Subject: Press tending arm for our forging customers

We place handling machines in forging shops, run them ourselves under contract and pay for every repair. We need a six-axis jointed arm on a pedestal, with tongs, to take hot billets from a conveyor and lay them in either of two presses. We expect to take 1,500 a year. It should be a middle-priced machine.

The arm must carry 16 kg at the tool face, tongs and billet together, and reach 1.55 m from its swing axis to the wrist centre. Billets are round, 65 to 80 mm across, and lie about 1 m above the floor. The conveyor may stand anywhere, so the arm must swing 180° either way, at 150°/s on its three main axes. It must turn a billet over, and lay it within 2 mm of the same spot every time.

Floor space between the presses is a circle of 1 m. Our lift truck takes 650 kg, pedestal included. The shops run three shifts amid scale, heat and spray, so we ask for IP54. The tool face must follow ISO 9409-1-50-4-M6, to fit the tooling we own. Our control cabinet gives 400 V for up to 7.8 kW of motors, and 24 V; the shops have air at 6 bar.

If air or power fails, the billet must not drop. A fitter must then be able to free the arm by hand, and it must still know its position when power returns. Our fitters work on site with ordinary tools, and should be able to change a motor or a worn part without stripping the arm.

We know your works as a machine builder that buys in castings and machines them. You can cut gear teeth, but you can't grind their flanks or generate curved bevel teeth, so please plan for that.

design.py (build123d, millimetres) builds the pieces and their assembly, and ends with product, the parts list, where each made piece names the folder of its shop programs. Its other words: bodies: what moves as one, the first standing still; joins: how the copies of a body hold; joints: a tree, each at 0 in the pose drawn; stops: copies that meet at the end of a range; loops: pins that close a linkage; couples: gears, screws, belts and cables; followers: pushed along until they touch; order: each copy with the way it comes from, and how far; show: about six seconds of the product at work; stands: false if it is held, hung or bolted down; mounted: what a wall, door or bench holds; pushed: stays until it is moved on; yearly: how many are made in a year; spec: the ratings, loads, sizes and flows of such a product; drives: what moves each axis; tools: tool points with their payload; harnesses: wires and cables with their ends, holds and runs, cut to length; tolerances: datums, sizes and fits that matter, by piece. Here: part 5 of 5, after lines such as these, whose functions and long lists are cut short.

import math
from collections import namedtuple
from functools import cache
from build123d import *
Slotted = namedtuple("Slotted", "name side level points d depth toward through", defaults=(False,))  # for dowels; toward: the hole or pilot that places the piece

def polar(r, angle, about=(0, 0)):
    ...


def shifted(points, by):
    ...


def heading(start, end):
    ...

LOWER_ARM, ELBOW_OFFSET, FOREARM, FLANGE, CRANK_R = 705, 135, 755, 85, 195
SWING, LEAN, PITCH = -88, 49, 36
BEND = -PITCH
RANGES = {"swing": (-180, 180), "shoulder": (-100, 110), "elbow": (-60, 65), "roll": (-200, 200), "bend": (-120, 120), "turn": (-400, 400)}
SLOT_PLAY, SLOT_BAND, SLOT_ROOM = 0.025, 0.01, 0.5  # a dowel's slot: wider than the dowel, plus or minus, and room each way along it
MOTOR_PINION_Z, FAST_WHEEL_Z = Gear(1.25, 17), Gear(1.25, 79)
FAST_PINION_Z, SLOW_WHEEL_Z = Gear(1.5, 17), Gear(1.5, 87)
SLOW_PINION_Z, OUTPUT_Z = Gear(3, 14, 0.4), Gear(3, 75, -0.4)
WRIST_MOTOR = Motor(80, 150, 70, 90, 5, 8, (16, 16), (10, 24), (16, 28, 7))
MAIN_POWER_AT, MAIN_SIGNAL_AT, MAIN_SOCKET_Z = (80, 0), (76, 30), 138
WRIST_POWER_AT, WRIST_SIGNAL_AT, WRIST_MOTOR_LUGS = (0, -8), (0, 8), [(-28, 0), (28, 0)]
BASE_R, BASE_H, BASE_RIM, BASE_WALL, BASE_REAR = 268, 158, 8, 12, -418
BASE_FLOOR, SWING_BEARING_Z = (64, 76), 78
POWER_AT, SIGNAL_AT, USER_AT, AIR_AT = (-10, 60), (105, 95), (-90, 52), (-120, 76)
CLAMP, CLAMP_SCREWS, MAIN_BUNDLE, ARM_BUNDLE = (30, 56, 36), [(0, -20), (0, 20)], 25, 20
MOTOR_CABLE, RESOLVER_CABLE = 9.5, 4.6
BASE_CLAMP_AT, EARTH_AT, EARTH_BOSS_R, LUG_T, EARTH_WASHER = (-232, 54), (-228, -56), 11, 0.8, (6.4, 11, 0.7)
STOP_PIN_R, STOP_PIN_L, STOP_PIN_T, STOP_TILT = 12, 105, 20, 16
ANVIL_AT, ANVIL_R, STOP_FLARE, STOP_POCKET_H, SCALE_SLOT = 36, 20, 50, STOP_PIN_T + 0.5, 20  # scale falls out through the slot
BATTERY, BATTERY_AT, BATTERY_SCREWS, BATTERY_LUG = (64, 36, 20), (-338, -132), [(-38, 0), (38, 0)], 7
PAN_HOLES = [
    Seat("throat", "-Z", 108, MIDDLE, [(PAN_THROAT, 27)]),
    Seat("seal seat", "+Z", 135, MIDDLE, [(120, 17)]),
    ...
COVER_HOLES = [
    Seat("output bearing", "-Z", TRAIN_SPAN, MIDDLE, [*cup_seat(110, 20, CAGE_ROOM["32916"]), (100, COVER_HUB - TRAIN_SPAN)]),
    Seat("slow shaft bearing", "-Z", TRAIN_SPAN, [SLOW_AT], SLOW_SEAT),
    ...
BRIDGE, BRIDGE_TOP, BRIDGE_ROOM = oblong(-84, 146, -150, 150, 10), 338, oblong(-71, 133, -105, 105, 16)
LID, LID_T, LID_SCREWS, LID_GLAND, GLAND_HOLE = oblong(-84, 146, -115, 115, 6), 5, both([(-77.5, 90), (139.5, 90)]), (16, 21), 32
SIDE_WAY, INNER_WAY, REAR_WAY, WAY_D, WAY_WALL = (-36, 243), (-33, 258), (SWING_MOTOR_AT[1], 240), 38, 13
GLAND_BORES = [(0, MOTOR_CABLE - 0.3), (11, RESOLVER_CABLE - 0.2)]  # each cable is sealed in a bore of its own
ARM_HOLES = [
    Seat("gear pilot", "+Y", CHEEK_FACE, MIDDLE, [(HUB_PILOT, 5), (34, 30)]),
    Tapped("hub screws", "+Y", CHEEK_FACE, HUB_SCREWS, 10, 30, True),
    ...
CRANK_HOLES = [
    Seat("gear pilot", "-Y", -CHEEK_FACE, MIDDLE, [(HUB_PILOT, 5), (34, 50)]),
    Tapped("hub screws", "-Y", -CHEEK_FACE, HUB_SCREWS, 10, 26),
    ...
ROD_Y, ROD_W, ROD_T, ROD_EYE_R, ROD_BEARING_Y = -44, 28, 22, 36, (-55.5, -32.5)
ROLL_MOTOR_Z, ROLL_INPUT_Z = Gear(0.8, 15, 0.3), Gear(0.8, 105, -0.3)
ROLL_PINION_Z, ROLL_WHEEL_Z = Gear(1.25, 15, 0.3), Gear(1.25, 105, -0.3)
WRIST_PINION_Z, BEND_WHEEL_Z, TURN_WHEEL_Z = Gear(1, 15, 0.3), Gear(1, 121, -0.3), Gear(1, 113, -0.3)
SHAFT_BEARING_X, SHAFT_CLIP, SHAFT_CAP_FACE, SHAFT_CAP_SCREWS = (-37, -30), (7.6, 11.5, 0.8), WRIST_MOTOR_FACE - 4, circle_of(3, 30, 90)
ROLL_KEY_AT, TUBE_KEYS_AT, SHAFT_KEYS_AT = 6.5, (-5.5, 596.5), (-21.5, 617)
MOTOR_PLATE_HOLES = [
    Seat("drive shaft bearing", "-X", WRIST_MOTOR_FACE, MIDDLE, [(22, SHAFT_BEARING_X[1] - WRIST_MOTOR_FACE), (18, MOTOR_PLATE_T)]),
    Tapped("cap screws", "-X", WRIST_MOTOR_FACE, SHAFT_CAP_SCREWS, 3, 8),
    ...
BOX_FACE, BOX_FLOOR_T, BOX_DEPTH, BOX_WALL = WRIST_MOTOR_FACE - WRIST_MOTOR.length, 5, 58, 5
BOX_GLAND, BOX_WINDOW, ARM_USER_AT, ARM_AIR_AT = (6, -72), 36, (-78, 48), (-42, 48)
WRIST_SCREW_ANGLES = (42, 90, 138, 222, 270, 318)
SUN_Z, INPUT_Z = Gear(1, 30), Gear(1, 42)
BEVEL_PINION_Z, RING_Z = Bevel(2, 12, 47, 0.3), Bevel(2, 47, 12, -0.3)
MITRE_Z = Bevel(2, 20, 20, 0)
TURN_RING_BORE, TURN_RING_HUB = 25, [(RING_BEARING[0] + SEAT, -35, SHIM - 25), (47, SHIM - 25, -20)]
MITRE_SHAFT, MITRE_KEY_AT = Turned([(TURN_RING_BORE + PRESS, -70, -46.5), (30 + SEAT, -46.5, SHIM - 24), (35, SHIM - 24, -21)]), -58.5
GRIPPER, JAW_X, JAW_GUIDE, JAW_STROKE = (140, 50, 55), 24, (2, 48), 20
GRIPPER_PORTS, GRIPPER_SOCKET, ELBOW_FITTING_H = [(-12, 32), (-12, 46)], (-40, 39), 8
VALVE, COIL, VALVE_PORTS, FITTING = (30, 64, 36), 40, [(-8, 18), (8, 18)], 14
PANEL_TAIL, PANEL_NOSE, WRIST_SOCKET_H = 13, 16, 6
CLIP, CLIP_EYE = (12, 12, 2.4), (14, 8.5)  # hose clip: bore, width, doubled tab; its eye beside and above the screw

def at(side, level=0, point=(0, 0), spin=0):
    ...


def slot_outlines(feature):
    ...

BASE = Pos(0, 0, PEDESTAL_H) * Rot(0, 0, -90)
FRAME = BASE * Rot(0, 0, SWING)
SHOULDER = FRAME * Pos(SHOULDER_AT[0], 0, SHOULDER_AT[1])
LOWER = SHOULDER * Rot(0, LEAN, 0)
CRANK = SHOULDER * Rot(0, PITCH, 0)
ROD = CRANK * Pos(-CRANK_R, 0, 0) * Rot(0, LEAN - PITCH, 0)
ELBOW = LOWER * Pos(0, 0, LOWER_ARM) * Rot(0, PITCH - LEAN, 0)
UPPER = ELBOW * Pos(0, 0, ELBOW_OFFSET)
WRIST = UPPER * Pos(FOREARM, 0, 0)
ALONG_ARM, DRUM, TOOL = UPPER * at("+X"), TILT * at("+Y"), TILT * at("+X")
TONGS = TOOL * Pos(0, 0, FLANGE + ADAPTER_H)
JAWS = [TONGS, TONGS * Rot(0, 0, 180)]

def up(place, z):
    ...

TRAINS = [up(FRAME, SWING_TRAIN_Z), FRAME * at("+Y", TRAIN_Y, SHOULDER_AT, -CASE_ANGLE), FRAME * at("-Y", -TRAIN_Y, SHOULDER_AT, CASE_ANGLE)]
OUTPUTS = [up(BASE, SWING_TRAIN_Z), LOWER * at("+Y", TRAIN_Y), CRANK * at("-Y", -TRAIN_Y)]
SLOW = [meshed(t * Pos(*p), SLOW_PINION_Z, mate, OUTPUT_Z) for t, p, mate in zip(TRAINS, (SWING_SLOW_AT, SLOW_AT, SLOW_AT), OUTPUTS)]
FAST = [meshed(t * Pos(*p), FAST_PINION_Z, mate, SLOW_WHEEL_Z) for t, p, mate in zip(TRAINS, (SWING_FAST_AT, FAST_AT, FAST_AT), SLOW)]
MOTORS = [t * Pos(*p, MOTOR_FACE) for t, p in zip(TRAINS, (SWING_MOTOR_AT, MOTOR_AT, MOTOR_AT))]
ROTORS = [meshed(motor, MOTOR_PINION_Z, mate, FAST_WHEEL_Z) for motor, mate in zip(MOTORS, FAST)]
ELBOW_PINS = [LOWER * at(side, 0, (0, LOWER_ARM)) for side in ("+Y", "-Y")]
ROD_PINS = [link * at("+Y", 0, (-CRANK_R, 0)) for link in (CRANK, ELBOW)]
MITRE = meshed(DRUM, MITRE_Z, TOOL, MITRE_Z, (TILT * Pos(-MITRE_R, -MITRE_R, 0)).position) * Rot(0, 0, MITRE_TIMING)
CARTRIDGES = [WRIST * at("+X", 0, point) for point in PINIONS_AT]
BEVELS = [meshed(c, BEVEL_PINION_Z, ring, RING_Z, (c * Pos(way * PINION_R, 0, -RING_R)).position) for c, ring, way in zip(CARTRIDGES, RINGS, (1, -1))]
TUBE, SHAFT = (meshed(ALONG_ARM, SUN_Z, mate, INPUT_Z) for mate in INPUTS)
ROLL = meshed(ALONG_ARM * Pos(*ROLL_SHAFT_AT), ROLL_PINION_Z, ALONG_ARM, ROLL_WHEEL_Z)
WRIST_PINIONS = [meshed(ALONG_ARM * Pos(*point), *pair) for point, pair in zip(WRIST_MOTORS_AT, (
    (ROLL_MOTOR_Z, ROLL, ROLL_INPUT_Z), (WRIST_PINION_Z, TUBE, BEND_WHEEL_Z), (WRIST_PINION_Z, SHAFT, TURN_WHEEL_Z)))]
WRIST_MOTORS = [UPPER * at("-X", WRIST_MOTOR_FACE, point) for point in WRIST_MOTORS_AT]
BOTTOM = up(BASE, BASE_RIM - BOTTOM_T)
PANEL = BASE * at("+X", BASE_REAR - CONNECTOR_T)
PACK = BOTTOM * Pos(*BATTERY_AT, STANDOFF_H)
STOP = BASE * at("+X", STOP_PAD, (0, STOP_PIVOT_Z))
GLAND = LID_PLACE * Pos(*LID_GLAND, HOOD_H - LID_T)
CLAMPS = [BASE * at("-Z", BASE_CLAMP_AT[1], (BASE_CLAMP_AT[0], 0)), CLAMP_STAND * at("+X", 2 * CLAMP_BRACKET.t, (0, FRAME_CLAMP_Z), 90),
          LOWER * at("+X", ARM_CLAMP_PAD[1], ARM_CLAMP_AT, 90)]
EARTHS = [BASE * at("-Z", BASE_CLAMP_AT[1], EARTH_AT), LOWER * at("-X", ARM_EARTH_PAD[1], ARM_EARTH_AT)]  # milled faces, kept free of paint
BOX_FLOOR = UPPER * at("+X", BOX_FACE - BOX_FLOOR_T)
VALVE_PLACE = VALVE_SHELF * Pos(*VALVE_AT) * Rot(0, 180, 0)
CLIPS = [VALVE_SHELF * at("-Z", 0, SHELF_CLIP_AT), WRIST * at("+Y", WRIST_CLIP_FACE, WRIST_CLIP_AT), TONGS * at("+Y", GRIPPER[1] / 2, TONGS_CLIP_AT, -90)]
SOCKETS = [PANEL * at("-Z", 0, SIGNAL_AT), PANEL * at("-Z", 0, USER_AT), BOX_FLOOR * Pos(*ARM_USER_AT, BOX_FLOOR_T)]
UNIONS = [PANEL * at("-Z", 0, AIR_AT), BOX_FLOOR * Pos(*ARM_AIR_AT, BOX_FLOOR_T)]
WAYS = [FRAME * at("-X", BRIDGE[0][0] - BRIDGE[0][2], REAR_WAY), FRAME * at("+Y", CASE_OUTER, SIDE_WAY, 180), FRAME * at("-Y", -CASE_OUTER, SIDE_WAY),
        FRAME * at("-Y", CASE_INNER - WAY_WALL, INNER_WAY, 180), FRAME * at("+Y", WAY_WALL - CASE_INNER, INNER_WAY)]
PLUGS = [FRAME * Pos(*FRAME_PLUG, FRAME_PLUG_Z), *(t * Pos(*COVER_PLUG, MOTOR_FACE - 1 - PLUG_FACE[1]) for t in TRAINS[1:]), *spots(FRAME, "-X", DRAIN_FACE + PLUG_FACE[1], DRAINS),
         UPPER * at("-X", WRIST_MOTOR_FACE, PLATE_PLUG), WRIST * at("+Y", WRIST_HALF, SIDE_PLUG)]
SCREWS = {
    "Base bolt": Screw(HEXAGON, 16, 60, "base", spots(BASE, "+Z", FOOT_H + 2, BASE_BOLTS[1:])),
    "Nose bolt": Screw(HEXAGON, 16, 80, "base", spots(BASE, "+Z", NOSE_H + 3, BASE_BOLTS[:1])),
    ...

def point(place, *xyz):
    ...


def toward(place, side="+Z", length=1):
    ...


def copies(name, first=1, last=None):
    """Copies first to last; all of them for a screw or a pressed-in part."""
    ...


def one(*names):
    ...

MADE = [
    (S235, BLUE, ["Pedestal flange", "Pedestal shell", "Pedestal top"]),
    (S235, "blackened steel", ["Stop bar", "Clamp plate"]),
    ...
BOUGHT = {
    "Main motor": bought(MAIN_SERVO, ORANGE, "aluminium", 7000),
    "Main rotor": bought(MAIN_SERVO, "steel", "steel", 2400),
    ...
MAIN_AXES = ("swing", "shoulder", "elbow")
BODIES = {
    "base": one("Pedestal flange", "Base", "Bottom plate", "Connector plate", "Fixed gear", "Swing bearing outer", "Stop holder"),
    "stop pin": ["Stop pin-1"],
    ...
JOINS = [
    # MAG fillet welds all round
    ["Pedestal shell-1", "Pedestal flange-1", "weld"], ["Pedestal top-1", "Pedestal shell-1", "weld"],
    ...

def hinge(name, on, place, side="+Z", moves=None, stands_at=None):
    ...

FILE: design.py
JOINTS = [
    hinge("swing", "base", up(BASE, SWING_BEARING_Z + 17), "+Z", "frame", SWING),
    hinge("shoulder", "frame", SHOULDER, "+Y", "lower arm", LEAN),
    hinge("elbow", "lower arm", ELBOW, "+Y", "upper arm", PITCH - LEAN),
    hinge("roll", "upper arm", up(ALONG_ARM, 140), "+Z", "forearm", 0),
    hinge("bend", "forearm", WRIST, "+Y", "tilt", BEND),
    hinge("turn", "tilt", TOOL, "+Z", "tool", 0),
    hinge("stop pin", "base", up(STOP, STOP_POCKET_H / 2)) | {"range": [-2 * STOP_TILT, 0]},
    hinge("crank", "frame", SHOULDER, "+Y"),
    hinge("rod", "crank", up(ROD_PINS[0], ROD_Y)),
    *({"name": name, "type": "slide", "on": "tool", "moves": name, "at": point(jaw, JAW_X, 0, 40), "axis": toward(jaw, "+X"), "range": [0, JAW_STROKE]}
      for name, jaw in zip(("left jaw", "right jaw"), JAWS)),
    *(hinge(f"{axis} {shaft}", "frame", up(places[k], 30)) for k, axis in enumerate(MAIN_AXES) for shaft, places in (("slow shaft", SLOW), ("fast shaft", FAST), ("rotor", ROTORS))),
    hinge("roll shaft", "upper arm", ROLL),
    *(hinge(f"{axis} rotor", "upper arm", up(place, -100)) for axis, place in zip(("roll", "bend", "turn"), WRIST_PINIONS)),
    hinge("drive tube", "upper arm", up(ALONG_ARM, 36)),
    hinge("drive shaft", "upper arm", up(ALONG_ARM, sum(SHAFT_BEARING_X) / 2)),
    hinge("bend sun", "forearm", up(ALONG_ARM, TUBE_KEYS_AT[1])),
    hinge("turn sun", "forearm", up(ALONG_ARM, SHAFT_KEYS_AT[1])),
    hinge("bend pinion", "forearm", up(CARTRIDGES[0], -94)),
    hinge("turn pinion", "forearm", up(CARTRIDGES[1], -94)),
    hinge("turn ring", "forearm", up(DRUM, MITRE_KEY_AT)),
    hinge("mitre shaft", "tilt", up(DRUM, -32)),
]
LOOPS = [
    {"between": ["rod", "upper arm"], "at": point(ROD_PINS[1], 0, 0, ROD_Y), "axis": toward(ROD_PINS[1])},
    # Three gears, pressed and keyed, mesh in another link than the one that carries their shaft; through them
    # axis 4 also turns the motors of axes 5 and 6, and axis 5 the motor of axis 6
    {"between": ["drive tube", "bend sun"], "at": point(TUBE, 10, 0, TUBE_KEYS_AT[1]), "axis": toward(TUBE)},
    {"between": ["drive shaft", "turn sun"], "at": point(SHAFT, 4.5, 0, SHAFT_KEYS_AT[1]), "axis": toward(SHAFT)},
    {"between": ["mitre shaft", "turn ring"], "at": point(MITRE, TURN_RING_BORE / 2, 0, MITRE_KEY_AT), "axis": toward(MITRE)},
]


def mesh(follows, pinion_copy, pinion, drive, wheel_copy, wheel, sense=-1):
    return {"follows": follows, "drive": drive, "ratio": sense * wheel.teeth / pinion.teeth, "between": [pinion_copy, wheel_copy]}


COUPLES = [
    *(couple for k, (axis, output, gear, sense) in enumerate((("swing", "swing", "Fixed gear-1", 1), ("shoulder", "shoulder", "Output gear-1", -1), ("elbow", "crank", "Output gear-2", 1)), 1)
      for couple in (mesh(f"{axis} slow shaft", f"Slow shaft-{k}", SLOW_PINION_Z, output, gear, OUTPUT_Z, sense),
                     mesh(f"{axis} fast shaft", f"Fast shaft-{k}", FAST_PINION_Z, f"{axis} slow shaft", f"Slow wheel-{k}", SLOW_WHEEL_Z),
                     mesh(f"{axis} rotor", f"Motor pinion-{k}", MOTOR_PINION_Z, f"{axis} fast shaft", f"Fast wheel-{k}", FAST_WHEEL_Z))),
    mesh("roll shaft", "Roll shaft-1", ROLL_PINION_Z, "roll", "Roll wheel-1", ROLL_WHEEL_Z),
    mesh("roll rotor", "Roll pinion-1", ROLL_MOTOR_Z, "roll shaft", "Roll input wheel-1", ROLL_INPUT_Z),
    mesh("bend pinion", "Bevel pinion-1", BEVEL_PINION_Z, "bend", "Bend ring gear-1", RING_Z, 1),
    mesh("bend sun", "Bend sun-1", SUN_Z, "bend pinion", "Input gear-1", INPUT_Z),
    mesh("bend rotor", "Bend pinion-1", WRIST_PINION_Z, "drive tube", "Bend wheel-1", BEND_WHEEL_Z),
    mesh("mitre shaft", "Mitre shaft-1", MITRE_Z, "turn", "Mitre wheel-1", MITRE_Z),
    mesh("turn pinion", "Bevel pinion-2", BEVEL_PINION_Z, "turn ring", "Turn ring gear-1", RING_Z),
    mesh("turn sun", "Turn sun-1", SUN_Z, "turn pinion", "Input gear-2", INPUT_Z),
    mesh("turn rotor", "Turn pinion-1", WRIST_PINION_Z, "drive shaft", "Turn wheel-1", TURN_WHEEL_Z),
]


def drive(joint, kind, k, rated, peak, speed):
    return {"joint": joint, "by": [f"{kind} motor-{k}", f"{kind} rotor-{k}"], "rated": rated, "peak": peak, "speed": speed, "brake": True}


DRIVES = [
    drive("swing", "Main", 1, 940, 2000, 150),  # 127 to 1 in three stages, each 98% efficient
    drive("shoulder", "Main", 2, 940, 2000, 150),
    drive("elbow", "Main", 3, 940, 2000, 150) | {"with": "shoulder"},
    drive("roll", "Wrist", 1, 78, 180, 360),  # 49 to 1
    drive("bend", "Wrist", 2, 66, 130, 360) | {"with": "roll"},  # 44 to 1
    drive("turn", "Wrist", 3, 25, 45, 450) | {"with": "bend"},  # 41 to 1, its peak limited by the servo drive; it turns with roll too
    *({"joint": jaw, "by": ["Gripper-1", f"Gripper jaw-{k}"], "rated": 350, "peak": 350, "speed": 100} for k, jaw in enumerate(("left jaw", "right jaw"), 1)),
]


def put(place, side, travel, *names):
    return {"put": list(names), "from": toward(place, side), "travel": travel}


def group(name, first, *steps):
    return {"group": name, "steps": [{"put": first if isinstance(first, list) else [first]}, *steps]}


def screw_in(name, first=1, last=None, reach=20):
    return put(SCREWS[name].places[first - 1], "+Z", SCREWS[name].length + reach, *copies(name, first, last))


def plug_in(k):
    return [put(PLUGS[k - 1], "+Z", 20, f"{name}-{k}") for name in ("Plug ring", "Oil plug")]


def bearing(size, *numbers):
    return [f"Bearing {size} {ring}-{k}" for k in numbers for ring in ("inner", "outer")]


def keyed(name, place, shaft, key_copy, wheel, side, travel):
    return group(name, shaft, put(place, "+X", 20, key_copy), put(place, side, travel, wheel))


def gear_case(k):
    """Fills and closes the gear case of axis 2 (k = 1) or axis 3 (k = 2)."""
    train = TRAINS[k]
    return [
        put(train, "+Z", 110, ("Seal carrier-1", "Bearing carrier-1")[k - 1]),
        put(train, "+Z", 80, f"Output seal-{k + 1}"),
        put(train, "+Z", 80, *bearing("32916", 2 * k - 1), *bearing("32005", 2 * k + 1), *bearing("30203", 2 * k + 1)),
        put(train, "+Z", 80, f"@slow {k + 1}"),
        put(train, "+Z", 125, f"@output {k}"),
        screw_in(("Arm hub screw", "Crank hub screw")[k - 1]),
        put(train, "+Z", 90, f"@fast {k + 1}"),
        put(train, "+Z", 30, f"Large shim-{k}", f"Slow shim-{k + 1}", f"Fast shim-{k + 1}"),
        put(train, "+Z", 30, *bearing("32916", 2 * k), *bearing("32005", 2 * k + 2), *bearing("30203", 2 * k + 2), *copies("Case dowel", 2 * k + 1, 2 * k + 2)),
        put(train, "+Z", 50, f"Gear cover-{k}"),
        screw_in("Cover screw", 12 * k - 11, 12 * k),
        put(train, "+Z", 30, f"Hub cap-{k}"), *plug_in(k + 1),
    ]


SUB_ASSEMBLIES = [
    *(step for k in (1, 2, 3) for step in (
        keyed(f"slow {k}", SLOW[k - 1], f"Slow shaft-{k}", f"Slow key-{k}", f"Slow wheel-{k}", "-Z", 45),
        keyed(f"fast {k}", FAST[k - 1], f"Fast shaft-{k}", f"Fast key-{k}", f"Fast wheel-{k}", "+Z", 55),
        group(f"motor {k}", [f"Main motor-{k}", f"Main rotor-{k}"], put(MOTORS[k - 1], "-Z", 30, f"Main motor seal-{k}"), put(MOTORS[k - 1], "-Z", 30, f"Motor pinion-{k}")),
        group(f"motor {k + 3}", [f"Wrist motor-{k}", f"Wrist rotor-{k}"], put(UPPER, "+X", 25, f"Wrist motor seal-{k}"),
              put(UPPER, "+X", 25, ("Roll pinion-1", "Bend pinion-1", "Turn pinion-1")[k - 1])))),
    *(group(f"output {k}", f"Output gear-{k}", put(OUTPUTS[k], "-Z", 25, *copies("Hub dowel", 2 * k - 1, 2 * k)), put(OUTPUTS[k], "-Z", 25, f"Friction shim-{k}"),
            put(OUTPUTS[k], "+Z", 20, f"Bore cap-{k}")) for k in (1, 2)),
    group("pan", "Gear pan-1", put(FRAME, "+Z", 50, "Pan seal-1")),
    group("swing stop", "Stop holder-1", put(STOP, "-Z", 45, "Stop dowel-1"), put(STOP, "-Z", 25, "Stop pin-1")),
    group("clamp stand", "Clamp bracket-1", put(CLAMPS[1], "+Z", 20, "Main clamp-2"), screw_in("Frame clamp screw")),
    group("lower arm", "Lower arm-1",
          put(LOWER, "-Y", 20, *bearing("61820", 1)), put(LOWER, "-X", 20, "Rod buffer-1"), put(LOWER, "+X", 20, "Arm buffer-1"), screw_in("Arm buffer screw")),
    group("rod", "Parallel rod-1", put(ROD, "+Y", 30, *bearing("22205", 1, 2))),
    group("crank", "Crank-1", put(CRANK, "+Y", 40, "Rod pin-1")),
    *(group(f"cartridge {k}", f"Cartridge-{k}",
            put(WRIST, "-X", 15, *bearing("30202", 2 * k - 1)), put(WRIST, "+X", 15, *bearing("30202", 2 * k)),
            put(WRIST, "+X", 10, f"Pinion shim-{k}"), put(WRIST, "+X", 115, f"Bevel pinion-{k}"), put(WRIST, "-X", 40, f"Pinion nut-{k}"), put(BEVELS[k - 1], "+X", 30, f"Input key-{k}")) for k in (1, 2)),
    group("mitre shaft", "Mitre shaft-1",
          put(DRUM, "-Z", 50, "Mitre shim-1"), put(DRUM, "-Z", 50, *bearing("32006", 3)), put(DRUM, "-Z", 35, "Mitre spacer-1"),
          put(MITRE, "+X", 25, "Ring key-1"), put(DRUM, "-Z", 30, "Turn ring gear-1"), put(DRUM, "-Z", 20, "Turn shim-1")),
    group("tool disc", "Tool disc-1", put(TOOL, "+Z", 20, "Small dowel-4")),
    group("mitre wheel", "Mitre wheel-1", put(TOOL, "-Z", 15, "Pinion shim-3"), put(TOOL, "+Z", 20, "Socket shim-1")),

    group("drum", "Tilt housing-1",
          put(TOOL, "-Z", 25, *bearing("6002", 1)),
          {"put": ["@mitre wheel"], "path": [toward(TOOL, "+Z", 23), toward(DRUM, "-Z", 65)]},
          put(TOOL, "-Z", 20, "Wheel circlip-1"), put(TOOL, "-Z", 20, "Drum cap-1"),
          put(TOOL, "+Z", 25, *bearing("6804", 1)), put(TOOL, "+Z", 20, "Tool seal-1"), put(DRUM, "-Z", 35, "@mitre shaft"),
          put(DRUM, "+Z", 20, *bearing("32004", 1)), put(DRUM, "+Z", 20, "Bend shim-1"), put(DRUM, "+Z", 20, "Bend ring gear-1"), screw_in("Ring gear screw"),
          put(DRUM, "-Z", 60, "Inner drum seal-1"), put(DRUM, "+Z", 50, "Outer drum seal-1")),
    group("wrist", "Wrist housing-1",
          # The drum is pressed in while the cap is off, so that an anvil backs the crossed roller bearing's inner ring
          put(WRIST, "-Y", 25, *bearing("RB4010", 1)), put(WRIST, "+Y", 150, "@drum"), put(WRIST, "-Y", 25, "Bearing cap-1"), screw_in("Bearing cap screw"),
          put(WRIST, "+Y", 30, "Pin shim-3"), put(WRIST, "+Y", 45, "Side cover-1"), screw_in("Side cover screw"), *plug_in(7),
          put(TOOL, "+Z", 115, "@tool disc"), screw_in("Draw screw", reach=95),
          put(WRIST, "-X", 140, "@cartridge 1"), put(WRIST, "-X", 140, "@cartridge 2"), screw_in("Cartridge screw", reach=45),
          put(WRIST, "-X", 40, *copies("Input gear", 1, 2))),
    group("roll wheel", "Roll wheel-1", put(UPPER, "+X", 15, *bearing("6805", 1))),
    keyed("roll shaft", ROLL, "Roll shaft-1", "Small key-1", "Roll input wheel-1", "-Z", 55),
    group("bearing disc", "Bearing disc-1", put(UPPER, "-X", 15, "Tube wave washer-1"), put(UPPER, "-X", 15, *bearing("6805", 2))),
    group("drive tube", "Drive tube-1", put(TUBE, "+X", 15, "Small key-2", "Sun key-1"), put(UPPER, "+X", 25, "Shaft bush-1")),
    keyed("drive shaft", SHAFT, "Drive shaft-1", "Small key-3", "Turn wheel-1", "-Z", 30),
    group("upper arm", "Arm housing-1",
          put(UPPER, "+Y", 40, "Rod pin-2"), put(UPPER, "-Z", 25, *copies("Elbow buffer", 1, 2)),
          *(put(pin, "+Z", 50, *parts) for k, pin in enumerate(ELBOW_PINS, 1) for parts in ([f"Elbow seal-{k}"], bearing("32006", k))),
          put(UPPER, "+X", 40, *bearing("32916", 6)), put(UPPER, "+X", 20, "Large shim-3"), put(UPPER, "+X", 20, "Forearm seal-1"), put(UPPER, "+X", 235, "Forearm-1"),
          put(UPPER, "-X", 90, "Roll wave washer-1"), put(UPPER, "-X", 90, *bearing("32916", 5), *bearing("6001", 2), "Small dowel-1", "Small dowel-2"),
          put(UPPER, "-X", 80, "@roll wheel"), screw_in("Roll wheel screw", reach=60), put(UPPER, "-X", 80, "@roll shaft"),
          put(UPPER, "+X", 610, "@drive tube"), put(UPPER, "+X", 35, "@bearing disc"), put(UPPER, "+X", 25, "Bend sun-1", "Small dowel-3"),
          put(UPPER, "-X", 45, "Bend wheel-1"), put(UPPER, "-X", 670, "@drive shaft"),
          put(SHAFT, "+X", 20, "Sun key-2"), put(UPPER, "+X", 20, "Turn sun-1"),
          put(UPPER, "-X", 15, *bearing("6001", 1)), put(UPPER, "-X", 40, "Motor plate-1"), screw_in("Motor plate screw"), *plug_in(6),
          put(UPPER, "-X", 25, *bearing("608", 1)), put(UPPER, "-X", 20, "Shaft circlip-1"), put(UPPER, "-X", 20, "Shaft cap-1"), screw_in("Shaft cap screw"),
          *(put(UPPER, "-X", 70, f"@motor {k}") for k in (4, 5, 6)), screw_in("Wrist motor screw", reach=150),
          put(UPPER, "+X", 45, "@wrist"),
          *({"put": [copy], "path": [toward(UPPER, "-X", 35), toward(ALONG_ARM * Rot(0, 0, angle), "+X", 120)]} for copy, angle in zip(copies("Wrist screw"), WRIST_SCREW_ANGLES))),
    group("box floor", "Box floor-1", put(BOX_FLOOR, "+Z", 20, "Signal socket-2", "Air union-2"), put(BOX_FLOOR, "-Z", 20, "Panel nut-3", "Panel nut-5")),
    group("connector plate", "Connector plate-1",
          put(PANEL, "-Z", 20, *copies("Standoff", 7), "Power socket-1", "Link socket-1", "Signal socket-1", "Air union-1", *copies("Button boot", 1, 6)),
          put(PANEL, "+Z", 20, "Panel nut-1", "Panel nut-2", "Panel nut-4"), screw_in("Socket screw"),
          put(PANEL, "+Z", 20, "Brake board-1"), screw_in("Board screw", 5)),
    group("bottom plate", "Bottom plate-1",
          put(BOTTOM, "-Z", 15, *copies("Standoff", 1, 6)), put(BOTTOM, "+Z", 20, "Measuring board-1", "Battery-1"), screw_in("Board screw", 1, 4), screw_in("Battery screw")),
]
ARM_ASSEMBLY = group(
    "arm", "Frame-1",
    put(FRAME, "-Z", 60, "Swing seal-1"), *plug_in(4), *plug_in(5),
    put(FRAME, "-Z", 60, "Output seal-1", *bearing("32005", 2), *bearing("30203", 2), *copies("Case dowel", 1, 2)),
    put(FRAME, "-Z", 60, "Slow shim-1", "Fast shim-1"), put(FRAME, "-Z", 60, "Fixed gear-1"), put(FRAME, "-Z", 60, "@fast 1"), put(FRAME, "-Z", 90, "@slow 1"),
    put(FRAME, "-Z", 30, *bearing("32005", 1), *bearing("30203", 1)), put(FRAME, "-Z", 100, "@pan"), screw_in("Pan screw"),
    put(FRAME, "-Z", 50, "Swing bearing inner-1", "Swing bearing outer-1"), screw_in("Inner ring screw"),
    put(BASE, "-Z", 20, "Foot shim-1"), put(BASE, "-Z", 100, "Base-1"), screw_in("Outer ring screw"), screw_in("Fixed gear screw"),
    put(BASE, "-X", 290, "Grease nipple-1"), *plug_in(1),
    put(LOWER, "+Z", 300, "@lower arm"),
    {"put": ["@crank"], "path": [toward(CRANK, "+Y", 32), toward(CRANK, "-X", 260)]},
    *gear_case(1), *gear_case(2),
    *(step for k in (1, 2, 3) for step in (
        put(MOTORS[k - 1], "+Z", 20, f"Pilot seal-{k}"), put(MOTORS[k - 1], "+Z", 50, f"@motor {k}"), screw_in("Main motor screw", 4 * k - 3, 4 * k, 190))),
    put(LOWER, "+Z", 150, "@upper arm"),
    *(step for k, pin in enumerate(ELBOW_PINS, 1) for step in (
        put(pin, "+Z", 80, f"Pin shim-{k}"), put(pin, "+Z", 80, f"Elbow pin-{k}"), screw_in("Elbow screw", k, k, 30), put(pin, "+Z", 15, f"Elbow cap-{k}"))),
    put(ROD, "+Y", 25, "@rod"), put(ROD, "+Y", 15, *copies("Pin washer", 1, 2)), screw_in("Crank pin screw"), screw_in("Tail pin screw"),
    put(UPPER, "-X", 30, "@box floor"), screw_in("Box floor screw"),
    # The harness is threaded from the base up, through the lid's hood and the lower arm; its split clamps and grommets close round it in turn
    put(BASE, "-Z", 60, "Main clamp-1"), screw_in("Base clamp screw"),
    *(put(way, "+Z", 22, f"Motor grommet-{k}") for k, way in enumerate(WAYS[:3], 1)),
    *({"put": [f"Motor grommet-{k}"], "path": [toward(way, "+Z", 22), toward(FRAME, "+Z", 120), toward(FRAME, "+X", 320)]} for k, way in enumerate(WAYS[3:], 4)),
    {"put": ["@clamp stand"], "path": [toward(FRAME, "+Z", 190), toward(FRAME, "-X", 420)]}, screw_in("Clamp bracket screw"),
    {"put": ["Frame lid-1"], "path": [toward(FRAME, "+Z", 160), toward(FRAME, "-X", 460)]}, screw_in("Lid screw"), put(GLAND, "+Z", 20, "Lid grommet-1"),
    {"put": ["Arm clamp-1"], "path": [toward(LOWER, "+X", 10), toward(LOWER, "-Z", 280), toward(LOWER, "-X", 330)]},
    put(LOWER, "-X", 20, "Clamp plate-1"), screw_in("Arm clamp screw"),
    *({"put": [copy], "path": [toward(LOWER, "-X", 30), toward(LOWER, "+Y", 50), toward(LOWER, "-X", 380)]} for copy in ("Earth washer-2", "Arm earth screw-1")),
    put(BOX_FLOOR, "-Z", 20, "Box grommet-1"),
    put(FRAME, "-Y", 20, *copies("Shoulder buffer", 1, 2)),
    *({"put": [copy], "path": [toward(FRAME, "-Y", 85), toward(FRAME, side, 300)]} for copy, side in zip(copies("Stop screw"), ("+X", "-X"))),
    put(PANEL, "-Z", 40, "@connector plate"), put(PANEL, "-Z", 20, "Release sign-1"), screw_in("Panel screw"), put(EARTHS[0], "+Z", 20, "Earth washer-1"), screw_in("Earth screw"),
    put(BASE, "-Z", 45, "@bottom plate"), screw_in("Bottom screw"), put(BASE, "+Z", 12, "Service cover-1"), screw_in("Hatch screw"),
    put(UPPER, "-X", 70, "Rear cover-1"), screw_in("Rear cover screw", reach=60),
)
ORDER = [
    *SUB_ASSEMBLIES, ARM_ASSEMBLY,
    {"put": ["Pedestal flange-1"]}, put(BASE, "+Z", 30, "Pedestal shell-1"), put(BASE, "+Z", 30, "Pedestal top-1"),
    put(BASE, "+Z", 20, *copies("Stop bar", 1, 2)), screw_in("Stop bar screw"),
    put(BASE, "+Z", 60, "@arm"),
    *({"put": [f"Base washer-{k}"], "path": [toward(BASE, "+Z", 20), toward(BASE, side, 200)]} for k, side in enumerate(("+X", "+Y", "-Y"), 1)),
    screw_in("Base bolt"), screw_in("Nose bolt"),
    put(BASE, "+X", 40, "@swing stop"), screw_in("Stop holder screw"),
    put(UPPER, "+Z", 130, "Valve bracket-1"), screw_in("Valve bracket screw"), put(UPPER, "+Z", 20, "Valve-1"), screw_in("Valve screw"),
    put(VALVE_PLACE, "+X", 20, *copies("Silencer", 1, 2)),
    put(TOOL, "+Z", 20, "Adapter-1"), screw_in("Adapter screw"),
    put(TOOL, "+Z", 20, "Gripper-1", *copies("Gripper jaw", 1, 2)), screw_in("Gripper screw", reach=70),
    *(put(jaw, "+Y", 20, *copies("Centring sleeve", 2 * k - 1, 2 * k)) for k, jaw in enumerate(JAWS, 1)),
    put(JAWS[0], "+Y", 20, "Finger-1"), screw_in("Left finger screw"), put(JAWS[1], "+Y", 20, "Finger-2"), screw_in("Right finger screw"),
    put(TOOL, "+Z", 260, "Heat shield-1"), screw_in("Shield screw"),
    *(step for k, name in enumerate(("Shelf", "Wrist", "Tongs"), 1) for step in (put(CLIPS[k - 1], "+Z", 20, f"Hose clip-{k}"), screw_in(f"{name} clip screw"))),
    put(CLIPS[0], "-Z", 12, "Clip nut-1"),
]


# ======== Wiring
# Supplies, all from the controller's cabinet:
#   400 V three-phase from six servo drives, by the power socket: 4.5 A (14 A peak) for axes 1 to 3, 1.5 A (4.5 A peak) for axes 4 to 6.
#     It ends in plugs of its own, rated for 600 V: M23 power plugs with a leading earth, and Mini-Fit in the connection box
#   24 V 2.4 A RELEASE, by the power socket to the brake board (4 A fuse), lifts all brakes; each of two stop channels opens it and the motor contactors
#   24 V that no stop cuts, by the power socket to the brake board (4 A fuse), feeds only the six release buttons; in a power cut, the 24 V battery that goes with the arm takes its place
#   Either of these two also feeds the measuring board, by the wake lead (0.5 A fuse), so that it counts turns whenever a brake can be lifted
#   24 V 0.1 A and RS-485, by the link socket to the measuring board, which reads each motor's resolver and PTC through a screened cable; 7.2 V backup battery
#   24 V 0.1 A for the tongs' valve and jaw sensors, by the signal socket and the user cable; 6 bar of air by the 8 mm hose
# The base and the lower arm have earth leads of their own; the frame and the upper arm are earthed by their motors' PE wires.

MOTOR_AMPS, BRAKE_AMPS = (4.5, 4.5, 4.5, 1.5, 1.5, 1.5), (0.5, 0.5, 0.5, 0.3, 0.3, 0.3)
PHASES = {"U": "black", "V": "brown", "W": "grey", "PE": "green-yellow"}
COLOURS = ("white", "brown", "green", "yellow", "grey", "pink", "blue", "red")  # DIN 47100
BRAKE_PINS = [*(f"BRAKE{axis}" for axis in range(1, 7)), "+24V_IN", "RELEASE", *["GND"] * 7]
LINK_PINS = ["+24V_LOGIC", "GND", "RS485_A", "RS485_B"]
WAKE_PINS = ["+24V_WAKE", "GND"]
POWER_PINS = [(8 * (column - 3.5), 7 * (row - 1.5)) for column in range(8) for row in range(4)]  # the seventh column, between 400 V and 24 V, has only an earth


def resolver_nets(axis):
    exciter = "EXC_A" if axis < 4 else "EXC_B"
    return [f"{exciter}+", f"{exciter}-", f"SIN{axis}", "VMID", f"COS{axis}", "VMID", f"PTC{axis}", f"PTC{axis + 1}" if axis < 6 else "GND"]


def end(on, by, place, **words):
    return {"on": on, "by": by, "at": point(place), "out": toward(place), "row": toward(place, "+X")} | words


def hold(by, place, side="+Z", **words):
    return {"by": by, "at": point(place), "along": toward(place, side)} | words


def led(place, *points):
    return [point(place, *p) for p in points]


def motor_cores(axis):
    """Net, colour and amps of the three phases, the earth and the brake's two leads."""
    return [*((net, colour, 0) if net == "PE" else (f"{net}{axis}", colour, MOTOR_AMPS[axis - 1]) for net, colour in PHASES.items()),
            (f"BRAKE{axis}", "red", BRAKE_AMPS[axis - 1]), ("GND", "blue", BRAKE_AMPS[axis - 1])]


def motor_wires(axis):
    starts = [*(f"power.{4 * axis - k}" for k in (3, 2, 1, 0)), f"brakes.{axis}", f"brakes.{axis + 8}"]
    ends = [f"jacket {axis}.{k}" if axis < 4 else f"motor {axis}.{k}" if k < 5 else f"feedback {axis}.{k + 4}" for k in range(1, 7)]
    sizes = [1.5 if axis < 4 else 0.5] * 4 + [0.34] * 2
    return [[net, start, finish, f"{size} mm2 flex 600 V {colour}", amps] for (net, colour, amps), start, finish, size in zip(motor_cores(axis), starts, ends, sizes)]


def motor_cable(axis):
    """The last stretch to a main motor has a round jacket, from inside the frame into the gland of its plug."""
    return {"kind": "6x1.5 PUR cable 600 V", "d": MOTOR_CABLE, "from": f"jacket {axis}", "to": f"motor {axis}",
            "cores": [[net, str(k), str(k), colour + " 0.34 mm2" * (k > 4), amps] for k, (net, colour, amps) in enumerate(motor_cores(axis), 1)]}


def cable(kind, d, start, finish, nets, amps, first=(1, 1)):
    return {"kind": kind, "d": d, "from": start, "to": finish, "cores": [[net, str(first[0] + k), str(first[1] + k), COLOURS[k], amps] for k, net in enumerate(nets)]}


def hose(d, start, finish, colour="black"):
    return {"kind": f"PU hose {d}x{d - 2} {colour}", "d": d, "from": start, "to": finish}


LABELLED = "by branch length and axis label"
USER_NETS = ["VALVE+", "VALVE-", "SENSOR+", "JAWS_OPEN", "SENSOR-", "JAWS_SHUT", "USER7", "USER8"]
ARM_HARNESS = {
    "name": "Arm", "after": "Box floor screw-1",
    "ends": {
        "power": end("Power socket-1", "spring", PANEL * Pos(*POWER_AT, PANEL_TAIL),
                     pins={str(k): point(PANEL, *p, PANEL_TAIL) for k, p in enumerate(shifted(POWER_PINS, POWER_AT), 1)}),
        "brakes": {"board": "Brake board-1", "ref": "J1"},
        "main resolvers": {"board": "Measuring board-1", "ref": "J3", "keyed": LABELLED},
        "wrist resolvers": {"board": "Measuring board-1", "ref": "J4", "keyed": LABELLED},
        "user in": end("Signal socket-1", "JST PHD 2x4", SOCKETS[1] * at("-Z", -PANEL_TAIL)),
        "air in": end("Air union-1", "fitting", UNIONS[0] * at("-Z", -PANEL_TAIL)),
        **{f"{name} {k}": end(f"Main motor-{k}", plug, place * at("-Z", MAIN_SOCKET_Z, spot), keyed=LABELLED)
           for k, place in enumerate(MOTORS, 1) for name, plug, spot in (("motor", "M23 6", MAIN_POWER_AT), ("feedback", "M12 8", MAIN_SIGNAL_AT))},
        **{f"{name} {k + 3}": end(f"Wrist motor-{k}", plug, place * Pos(*spot, WRIST_MOTOR.length + WRIST_SOCKET_H), keyed=LABELLED)
           for k, place in enumerate(WRIST_MOTORS, 1) for name, plug, spot in (("motor", "Mini-Fit 2x2", WRIST_POWER_AT), ("feedback", "Micro-Fit 2x5", WRIST_SIGNAL_AT))},
        **{f"jacket {k}": hold("strip", FRAME * Pos(x, y, BRIDGE_TOP), "-Z", body="frame") for k, (x, y) in enumerate(((-26, 25), (-27, 48), (-39, -6)), 1)},
        "arm earth": end("Arm earth screw-1", "ring M6", EARTHS[1] * at("-Y"), row=toward(EARTHS[1]), after="Arm earth screw-1"),
        "user out": end("Signal socket-2", "JST PHD 2x4", SOCKETS[2] * at("-Z", -PANEL_TAIL)),
        "air out": end("Air union-2", "fitting", UNIONS[1] * at("-Z", -PANEL_TAIL)),
    },
    "holds": {
        **{name: hold(copy, up(place, CLAMP[2] / 2), "+X", after=step) for name, copy, step, place in zip(
            ("base", "frame", "arm"), ("Main clamp-1", "Main clamp-2", "Arm clamp-1"), ("Main clamp-1", "@clamp stand", "Arm clamp-1"), CLAMPS)},
        **{f"{name} gland {k}": hold(f"Motor grommet-{k}", way * Pos(x, 0, -WAY_WALL / 2), after=f"Motor grommet-{k}")
           for k, way in enumerate(WAYS, 1) for name, (x, _) in zip(("motor", "feedback"), GLAND_BORES)},
        "lid": hold("Lid grommet-1", up(GLAND, LID_T / 2), after="Lid grommet-1"),
        "box": hold("Box grommet-1", BOX_FLOOR * Pos(*BOX_GLAND, BOX_FLOOR_T / 2), after="Box grommet-1"),
    },
    "runs": [
        {"via": ["power", 218, "base"], "cover": "ties"},
        {"via": ["brakes", 220, *led(BASE, (-340, -35, 75)), "base"], "cover": "ties"},
        ["main resolvers", 290, *led(BASE, (-320, 65, 80), (-362, 55, 70), (-345, 18, 38)), "base"],
        ["wrist resolvers", 360, *led(BASE, (-320, 115, 90), (-375, 70, 85), (-355, 22, 28)), "base"],
        ["user in", 236, *led(BASE, (-335, -50, 42)), "base"],
        ["air in", 252, *led(BASE, (-335, -70, 56)), "base"],
        # Inside the earthed castings the wires lie loose in a braid, so that they can twist along axis 1
        {"via": ["base", 982, *led(BASE, (-166, 50, 28), (-150, 150, 24), (-80, 205, 24), (-12, 160, 24), (0, 75, 24), (0, 13, 39), (0, 0, 110), (0, 0, 210)), "frame"], "cover": "braid"},
        # The branches to motors 1 to 3 turn back down the hood
        *({"via": ["frame", length, *led(FRAME, (-14, (y + LID_GLAND[1]) / 2, 516), (-43, y, 480)), f"jacket {k}"], "cover": "braid"} for k, length, y in ((1, 256, 20), (2, 260, 44), (3, 260, -3))),
        ["jacket 1", 126, "motor gland 1", 95, "motor 1"],
        ["jacket 2", 116, "motor gland 4", 75, "motor gland 2", 130, "motor 2"],
        ["jacket 3", 152, "motor gland 5", 75, "motor gland 3", 130, "motor 3"],
        ["frame", 392, *led(FRAME, (-14, 24, 518), (-47, 28, 480), (-42, 30, 380), (-28, 37, 285)), "feedback gland 1", 120, "feedback 1"],
        ["frame", 385, *led(FRAME, (-14, 28, 518), (-47, 35, 480), (-45, 40, 340)), "feedback gland 4", 76, "feedback gland 2", 165, "feedback 2"],
        ["frame", 420, *led(FRAME, (-14, 15, 518), (-47, 9, 480), (-28, 4, 340)), "feedback gland 5", 76, "feedback gland 3", 150, "feedback 3"],
        ["frame", 51, "lid"],
        ["arm", 370, *led(LOWER, (5, 14, 482), (42, -2, 460), (64, -24, 380), (70, -42, 270)), "arm earth"],
        # From the lid to the box the harness lies in a closed fire sleeve, potted round where the two grommets seal on it
        {"via": ["lid", 780, *led(LOWER, (-15, 22, 60), (0, 22, 240)), "arm", 520, *led(LOWER, (-12, 0, 620), (-45, 0, 710)), *led(ELBOW, (-120, 6, 62)), "box"], "cover": "sleeve"},
        *(["box", length, *led(BOX_FLOOR, *((*p, -36) for p in way)), name] for name, length, way in (
            ("motor 4", 115, [(38, -68)]), ("motor 5", 165, [(24, -40), (44, 0)]), ("motor 6", 130, [(-30, -50)]),
            ("feedback 4", 110, [(38, -58)]), ("feedback 5", 165, [(16, -36), (36, 4)]), ("feedback 6", 135, [(-34, -58)]),
            ("user out", 190, [(-18, -40), (-58, 20)]), ("air out", 180, [(-2, -36), (-24, 18)]))),
    ],
    "wires": [*(wire for axis in range(1, 7) for wire in motor_wires(axis)),
              ["PE", "power.25", "arm earth.1", "1.5 mm2 flex 600 V green-yellow"],
              ["+24V_IN", "power.29", "brakes.7", "0.75 mm2 flex red", 2.4], ["GND", "power.30", "brakes.15", "0.75 mm2 flex blue", 2.4],
              ["RELEASE", "power.31", "brakes.8", "0.75 mm2 flex white", 2.4]],
    # At the measuring board, each screen's drain wire takes the GND pin after its cable's eight
    "cables": [*(cable("8x0.08 screened twisted pairs robot cable", RESOLVER_CABLE, "main resolvers" if axis < 4 else "wrist resolvers", f"feedback {axis}", resolver_nets(axis), 0.05, (9 * ((axis - 1) % 3) + 1, 1))
                 for axis in range(1, 7)),
               *(motor_cable(axis) for axis in (1, 2, 3)), cable("8x0.08 robot cable", 4.1, "user in", "user out", USER_NETS, 0.1), hose(8, "air in", "air out")],
}
HARNESSES = [
    ARM_HARNESS,
    {"name": "Serial link", "after": "@connector plate",
     "ends": {"socket": end("Link socket-1", "JST XH 4", SOCKETS[0] * at("-Z", -PANEL_TAIL)), "board": {"board": "Measuring board-1", "ref": "J1"}},
     "runs": [["socket", 135, *led(BASE, (-355, 130, 100), (-345, 148, 60)), "board"]],
     "cables": [cable("4x0.25 screened twisted pairs", 5.3, "socket", "board", LINK_PINS, 0.1)]},
    {"name": "Wake lead", "after": "@connector plate",
     "ends": {"brakes": {"board": "Brake board-1", "ref": "J2"}, "board": {"board": "Measuring board-1", "ref": "J5"}},
     "runs": [{"via": ["brakes", 175, "board"], "cover": "twisted"}],
     "wires": [[net, f"brakes.{k}", f"board.{k}", f"AWG24 {colour}", 0.15] for k, (net, colour) in enumerate(zip(WAKE_PINS, ("red", "black")), 1)]},
    {"name": "Earth lead", "after": "@connector plate",
     "ends": {"socket": end("Power socket-1", "ferrule", PANEL * Pos(POWER_AT[0] - 38, POWER_AT[1], PANEL_TAIL)),
              "base": end("Earth screw-1", "ring M6", BASE * Pos(*EARTH_AT, BASE_CLAMP_AT[1]) * at("-X"), row=toward(BASE, "-Z"))},
     "runs": [["socket", 195, *led(BASE, (-320, -75, 40)), "base"]],
     "wires": [["PE", "socket.1", "base.1", "2.5 mm2 green-yellow"]]},
    {"name": "Battery lead", "after": "Battery screw-1",
     "ends": {"pack": end("Battery-1", "lead", PACK * at("+Y", BATTERY[1] / 2, (-22, 5)), pitch=2), "board": {"board": "Measuring board-1", "ref": "J2"}},
     "holds": {"pad": hold("tape", BASE * Pos(-385, -40, BASE_RIM + 2), "+Y") | {"on": "Bottom plate-1"}},
     "runs": [{"via": ["pack", 86, "pad", 120, *led(BASE, (-385, 20, 25), (-372, 38, 42)), "board"], "cover": "twisted"}],
     "wires": [["VBAT", "pack.1", "board.1", "AWG24 red", 0.02], ["GND", "pack.2", "board.2", "AWG24 black", 0.02]]},
    # Hoses and sensor cable share one fire sleeve of silicone-coated glass braid. It is clipped on both sides of axis 4 and of the wrist, and hangs free between.
    # Its last loop is sized to flex without end over half a turn of axis 6 each way, and only reaches the rest of the range
    {"name": "Tongs",
     "ends": {"arm": end("Signal socket-2", "M12 8", up(SOCKETS[2], PANEL_NOSE)), "coil": end("Valve-1", "M12 4", VALVE_PLACE * at("-Y", -VALVE[1] / 2 - COIL, (0, VALVE[2] / 2))),
              "valve": end("Valve-1", "fitting", VALVE_PLACE * at("-X", -VALVE[0] / 2 - FITTING, (0, VALVE_PORTS[0][1])), pitch=math.dist(*VALVE_PORTS)),
              "sensors": end("Gripper-1", "M8 4", TONGS * at("+Y", GRIPPER[1] / 2 + WRIST_SOCKET_H, GRIPPER_SOCKET, 90), exit=toward(TONGS, "+X")),
              "ports": end("Gripper-1", "fitting", TONGS * at("+X", GRIPPER_PORTS[0][0] + FITTING, (GRIPPER[1] / 2 + ELBOW_FITTING_H, GRIPPER_SOCKET[1]), 90), pitch=math.dist(*GRIPPER_PORTS))},
     "holds": {name: hold(f"Hose clip-{k}", place * Pos(0, *CLIP_EYE), "+X") for k, (name, place) in enumerate(zip(("shelf", "wrist", "tongs"), CLIPS), 1)},
     "runs": [["arm", 285, *led(UPPER, (-60, -45, 100)), "coil"],
              ["arm", 585, *led(UPPER, (60, -115, 75), (215, -80, 95), (256, 0, 102), (225, 55, 94)), "shelf"], ["valve", 49, "shelf"],
              {"via": ["shelf", 600, *led(UPPER, (270, 160, 85), (450, 150, 30)), "wrist", 600, *led(WRIST, (0, 130, 0), (50, 190, 60), (50, 110, 100)), "tongs"], "cover": "sleeve"},
              ["tongs", 63, "ports"], ["tongs", 105, "sensors"]],
     "cables": [cable("2x0.34 PUR cable", 4.5, "arm", "coil", USER_NETS[:2], 0.1), cable("4x0.14 robot cable", 3.9, "arm", "sensors", USER_NETS[2:6], 0.03, (3, 1)),
                *(hose(6, "valve", "ports", "grey") for _ in GRIPPER_PORTS)]},
    {"name": "Valve hose",
     "ends": {"arm": end("Air union-2", "fitting", up(UNIONS[1], PANEL_NOSE)), "valve": end("Valve-1", "fitting", VALVE_PLACE * at("+X", VALVE[0] / 2 + FITTING, (0, VALVE[2] / 2)))},
     "runs": [["arm", 470, *led(UPPER, (-60, -50, 92), (60, -50, 110), (170, -85, 104)), "valve"]],
     "cables": [hose(8, "arm", "valve", "grey")]},
]


def slot_limits(features):
    """The width of each dowel slot, stated at its round end."""
    return {"features": [{"at": point(at(f.side, f.level, polar(r, heading(near, far), far)), 0, 0, -f.depth / 2), "size": [-SLOT_BAND, SLOT_BAND]}
                         for f in features if isinstance(f, Slotted) for near, (*far, r) in slot_outlines(f)]}


def pose(seconds, jaws, *angles):
    return {"move": dict(zip(RANGES, angles)) | {"left jaw": jaws, "right jaw": jaws}, "seconds": seconds}


product = {
    "name": "Six-axis press tending arm",
    "yearly": 1500,
    "pieces": {name: {"folder": name.lower().replace(" ", "_"), "material": material, "finish": finish} for material, finish, names in MADE for name in names} | BOUGHT,
    "bodies": BODIES,
    "joins": JOINS,
    "joints": JOINTS,
    "loops": LOOPS,
    "couples": COUPLES,
    "followers": [{"joint": "stop pin", "between": one("Stop pin", "Frame"), "pushed": True}],
    "stops": [{"joint": "stop pin", "at": angle, "between": one("Stop pin", "Stop holder")} for angle in (0, -2 * STOP_TILT)],
    "drives": DRIVES,
    "tools": [{"on": "Tool disc-1", "at": point(TOOL, 0, 0, FLANGE), "payload_kg": 16}],
    "tolerances": {name: slot_limits(holes) for name, holes in (
        ("Gear pan", PAN_HOLES), ("Gear cover", COVER_HOLES), ("Motor plate", MOTOR_PLATE_HOLES), ("Lower arm", ARM_HOLES), ("Crank", CRANK_HOLES))},
    "harnesses": HARNESSES,
    "order": ORDER,
    "show": [
        pose(0.3, JAW_STROKE, 0, 0, 0, 0, 0, 0),
        pose(0.9, JAW_STROKE, 0, -45, 40, 0, 5, 0),
        pose(1.0, JAW_STROKE, 70, -45, 40, 60, 5, -60),
        pose(0.8, JAW_STROKE, 70, -10, 22, 0, -12, 0),
        pose(0.3, 0, 70, -10, 22, 0, -12, 0),
        pose(1.0, 0, 70, -50, 25, 0, 25, 180),
        pose(1.0, 0, 0, -45, 40, 0, 5, 180),
        pose(1.0, 0, 0, 0, 0, 0, 0, 0),
    ],
    "stands": False,
    "mounted": ["Pedestal flange-1"],
    "spec": {"grams": 558000, "volts": 400, "watts": 7800, "ip": 54, "mates": [["Tool disc-1", "PCD 50"]]},
}
